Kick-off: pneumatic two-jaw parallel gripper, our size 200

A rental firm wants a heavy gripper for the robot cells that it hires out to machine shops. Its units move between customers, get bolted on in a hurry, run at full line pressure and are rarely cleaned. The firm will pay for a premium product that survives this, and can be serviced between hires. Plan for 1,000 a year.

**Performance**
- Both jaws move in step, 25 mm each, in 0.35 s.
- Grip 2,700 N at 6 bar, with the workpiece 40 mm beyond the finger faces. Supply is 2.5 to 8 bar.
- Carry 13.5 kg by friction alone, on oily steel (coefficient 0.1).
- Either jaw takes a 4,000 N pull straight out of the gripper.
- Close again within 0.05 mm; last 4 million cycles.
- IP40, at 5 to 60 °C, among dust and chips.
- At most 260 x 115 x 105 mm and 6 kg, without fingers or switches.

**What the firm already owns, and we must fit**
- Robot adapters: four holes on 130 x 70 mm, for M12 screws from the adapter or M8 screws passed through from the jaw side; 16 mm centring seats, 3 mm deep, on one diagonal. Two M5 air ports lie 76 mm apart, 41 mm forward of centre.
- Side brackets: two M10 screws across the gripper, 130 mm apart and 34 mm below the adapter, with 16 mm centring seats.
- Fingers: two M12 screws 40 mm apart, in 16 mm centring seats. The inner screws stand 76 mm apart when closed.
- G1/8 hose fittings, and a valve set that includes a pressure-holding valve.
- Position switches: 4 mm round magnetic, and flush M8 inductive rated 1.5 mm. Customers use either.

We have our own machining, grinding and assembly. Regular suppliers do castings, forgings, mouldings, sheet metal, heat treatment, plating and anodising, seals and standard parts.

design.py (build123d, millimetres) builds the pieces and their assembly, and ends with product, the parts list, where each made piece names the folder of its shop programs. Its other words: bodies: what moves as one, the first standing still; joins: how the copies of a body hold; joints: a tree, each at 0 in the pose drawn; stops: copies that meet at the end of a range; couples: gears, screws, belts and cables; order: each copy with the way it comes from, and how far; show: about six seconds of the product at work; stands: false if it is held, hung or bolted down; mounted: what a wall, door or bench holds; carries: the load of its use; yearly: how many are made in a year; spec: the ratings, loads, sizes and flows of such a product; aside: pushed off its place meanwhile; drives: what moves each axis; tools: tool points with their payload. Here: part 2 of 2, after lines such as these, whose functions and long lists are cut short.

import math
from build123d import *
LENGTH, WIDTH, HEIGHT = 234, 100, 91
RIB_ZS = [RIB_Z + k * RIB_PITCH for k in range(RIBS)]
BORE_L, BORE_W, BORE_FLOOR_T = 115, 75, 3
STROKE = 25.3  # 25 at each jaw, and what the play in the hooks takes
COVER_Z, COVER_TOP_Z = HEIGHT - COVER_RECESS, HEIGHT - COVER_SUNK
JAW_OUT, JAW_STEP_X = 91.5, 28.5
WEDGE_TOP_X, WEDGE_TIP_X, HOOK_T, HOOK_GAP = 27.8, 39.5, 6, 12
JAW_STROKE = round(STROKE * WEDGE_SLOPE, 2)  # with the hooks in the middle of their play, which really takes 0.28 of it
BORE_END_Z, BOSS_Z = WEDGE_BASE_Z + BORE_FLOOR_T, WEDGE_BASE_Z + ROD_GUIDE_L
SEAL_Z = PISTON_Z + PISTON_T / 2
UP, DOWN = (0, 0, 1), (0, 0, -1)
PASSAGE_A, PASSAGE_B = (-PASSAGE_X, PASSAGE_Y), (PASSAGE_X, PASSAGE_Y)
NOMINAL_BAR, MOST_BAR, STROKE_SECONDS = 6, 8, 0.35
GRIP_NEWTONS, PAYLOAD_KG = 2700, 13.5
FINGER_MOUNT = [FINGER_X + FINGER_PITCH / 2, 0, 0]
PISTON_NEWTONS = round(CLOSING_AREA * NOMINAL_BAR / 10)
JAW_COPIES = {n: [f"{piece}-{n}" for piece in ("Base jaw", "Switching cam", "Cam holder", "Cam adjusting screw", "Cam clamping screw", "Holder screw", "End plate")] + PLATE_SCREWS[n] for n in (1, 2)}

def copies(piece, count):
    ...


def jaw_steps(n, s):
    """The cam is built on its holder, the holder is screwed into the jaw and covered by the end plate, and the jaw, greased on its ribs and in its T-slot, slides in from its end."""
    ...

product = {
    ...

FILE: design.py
    "joints": [
        {"name": "piston", "type": "slide", "on": "housing", "moves": "piston", "at": [0, 0, SEAL_Z], "axis": DOWN, "range": [0, STROKE]},
        {"name": "right jaw", "type": "slide", "on": "housing", "moves": "right jaw", "at": [JAW_OUT / 2, 0, RIB_ZS[1]], "axis": [1, 0, 0], "range": [0, JAW_STROKE]},
        {"name": "left jaw", "type": "slide", "on": "housing", "moves": "left jaw", "at": [-JAW_OUT / 2, 0, RIB_ZS[1]], "axis": [-1, 0, 0], "range": [0, JAW_STROKE]},
    ],
    # No teeth or screw: each hook slides in its jaw's oblique T-slot, and pushes or pulls it by the wedge's slope
    "couples": [
        {"follows": "right jaw", "drive": "piston", "ratio": JAW_STROKE / STROKE, "between": ["Base jaw-1", "Wedge hook-1"]},
        {"follows": "left jaw", "drive": "piston", "ratio": JAW_STROKE / STROKE, "between": ["Base jaw-2", "Wedge hook-1"]},
    ],
    "stops": [
        {"joint": "piston", "at": 0, "between": ["Wedge hook-1", "Housing-1"]},
        {"joint": "piston", "at": STROKE, "between": ["Piston-1", "Housing-1"]},
    ],
    # Supply: filtered air at 2.5 to 8 bar from an outside 5/2 valve; A opens, B closes. It is delivered with all ports plugged:
    # the user takes out the two G1/8 plugs for hoses, or the two M5 plugs for a direct connection through the adapter.
    # The gripper holds nothing electric: its position switches are accessories, and the pressure switch in its box goes into the line to port B, so it has no cables.
    "drives": [{"joint": "piston", "by": ["Housing-1", "Piston-1"], "rated": PISTON_NEWTONS, "peak": round(PISTON_NEWTONS * MOST_BAR / NOMINAL_BAR), "speed": round(STROKE / STROKE_SECONDS)}],
    # The payload hangs by friction between the user's two fingers, half on each jaw
    "tools": [{"on": "Base jaw-1", "at": FINGER_MOUNT, "payload_kg": PAYLOAD_KG}],
    "carries": [{"on": copies("Base jaw", 2), "newtons": round(PAYLOAD_KG * 9.81)}],
    # Slideways and hooks are packed with lithium EP grease with MoS2; bore, rod and seals get a grease for NBR.
    # Every 2 million cycles a nipple in the purge port, which opens on the wedge and the middle ribs, renews the first.
    "order": [
        {"put": ["Housing-1"]},
        {"put": ["Rod seal-1"], "from": UP, "travel": 50},  # folded to pass the rod hole, it springs into its groove
        *jaw_steps(1, 1),
        *jaw_steps(2, -1),
        # The jaws stand wide open until the hooks reach their slots; the wedge then draws them home
        {"put": ["Wedge hook-1"], "from": DOWN, "travel": 85, "aside": {copy: [s * WEDGE_TIP_X, 0, 0] for n, s in ((1, 1), (2, -1)) for copy in JAW_COPIES[n]}},
        {"put": ["Cover sheet-1"], "from": DOWN, "travel": 10},  # it keeps the wedge in while the piston is fitted
        {"put": copies("Sheet screw", 4), "from": DOWN, "travel": 15},
        {"put": ["Rod end seal-1"], "from": UP, "travel": 20},
        {"group": "piston", "steps": [
            {"put": ["Piston-1"]},
            {"put": copies("Magnet", 2), "from": DOWN, "travel": 10},
            {"put": ["Piston seal-1"], "from": UP, "travel": 15},  # a round ring, stretched over the rim into the oval groove
        ]},
        {"put": ["@piston"], "from": UP, "travel": 30},
        {"put": ["Piston screw-1"], "from": UP, "travel": 35},  # torqued to 35 N m
        {"group": "cover", "steps": [
            {"put": ["Cylinder cover-1"]},
            {"put": ["Gasket-1"], "from": DOWN, "travel": 10},  # greased and pressed into its groove, where it stays when the cover is turned over
            {"put": copies("Direct port plug", 2), "from": UP, "travel": 10},
        ]},
        {"put": ["@cover"], "from": UP, "travel": 15},
        {"put": copies("Cover screw", 4), "from": UP, "travel": 25},
        {"put": copies("Sensor bracket", 2), "from": UP, "travel": 45},
        {"put": copies("Switch dummy", 2), "from": UP, "travel": 45},
        {"put": ["Bracket screw-1", "Sensor clamp screw-1"], "from": [1, 0, 0], "travel": 50},
        {"put": ["Bracket screw-2", "Sensor clamp screw-2"], "from": [-1, 0, 0], "travel": 50},
        *[step for n in (1, 2) for step in (
            {"group": f"plug {n}", "steps": [{"put": [f"Port plug-{n}"]}, {"put": [f"Plug seal-{n}"], "from": [0, 1, 0], "travel": 10}]},
            {"put": [f"@plug {n}"], "from": [0, -1, 0], "travel": 15},
        )],
        {"put": ["Purge plug-1"], "from": [0, -1, 0], "travel": 10},
        {"put": copies("Centring sleeve", 2), "from": UP, "travel": 10},
        {"put": copies("Direct port seal", 2), "from": UP, "travel": 10},
    ],
    "show": [
        {"move": {"piston": STROKE}, "seconds": 1.2},
        {"move": {"piston": STROKE / 3}, "seconds": 1},
        {"move": {"piston": STROKE}, "seconds": 1},
        {"move": {"piston": 0}, "seconds": 1.2},
        {"move": {"piston": STROKE}, "seconds": 0.8},
        {"move": {"piston": 0}, "seconds": 0.8},
    ],
    "stands": False,
    "mounted": ["Housing-1"],
    "spec": {
        "loads": [{"in": "Housing-1", "bar": MOST_BAR}, {"on": "Base jaw-1", "newtons": 4000, "way": DOWN, "at": FINGER_MOUNT}],
        "mates": [["Housing-1", "G1/8"], ["Housing-1", "M12"], ["Base jaw-1", "M12"], ["Cylinder cover-1", "M5"]],
        "flows": [
            {"of": "air", "bar": MOST_BAR, "in": [*PASSAGE_A, COVER_Z + 2], "out": [-BORE_W / 2, 0, COVER_Z - STROKE / 2], "open": {"piston": STROKE}, "bore": 2},
            {"of": "air", "bar": MOST_BAR, "in": [*PASSAGE_B, COVER_Z + 2], "out": [BORE_W / 2, 0, BORE_END_Z + STROKE / 2], "open": {"piston": 0}, "bore": 2},
        ],
        "size": [LENGTH, WIDTH, HEIGHT],  # of the body: the plugs' heads stand 3 beyond it, the sleeves 2.5 and the open jaws' end plates 1.8
        "grams": 5400,
        "ip": 40,
        # One piston drives both jaws at once, so each is listed with half of its force and half of the grip
        "work": [{"drive": "piston", "by": "fluid", "out": side, "travel": JAW_STROKE, "newtons": GRIP_NEWTONS / 2, "rated": PISTON_NEWTONS / 2} for side in ("right jaw", "left jaw")],
    },
}
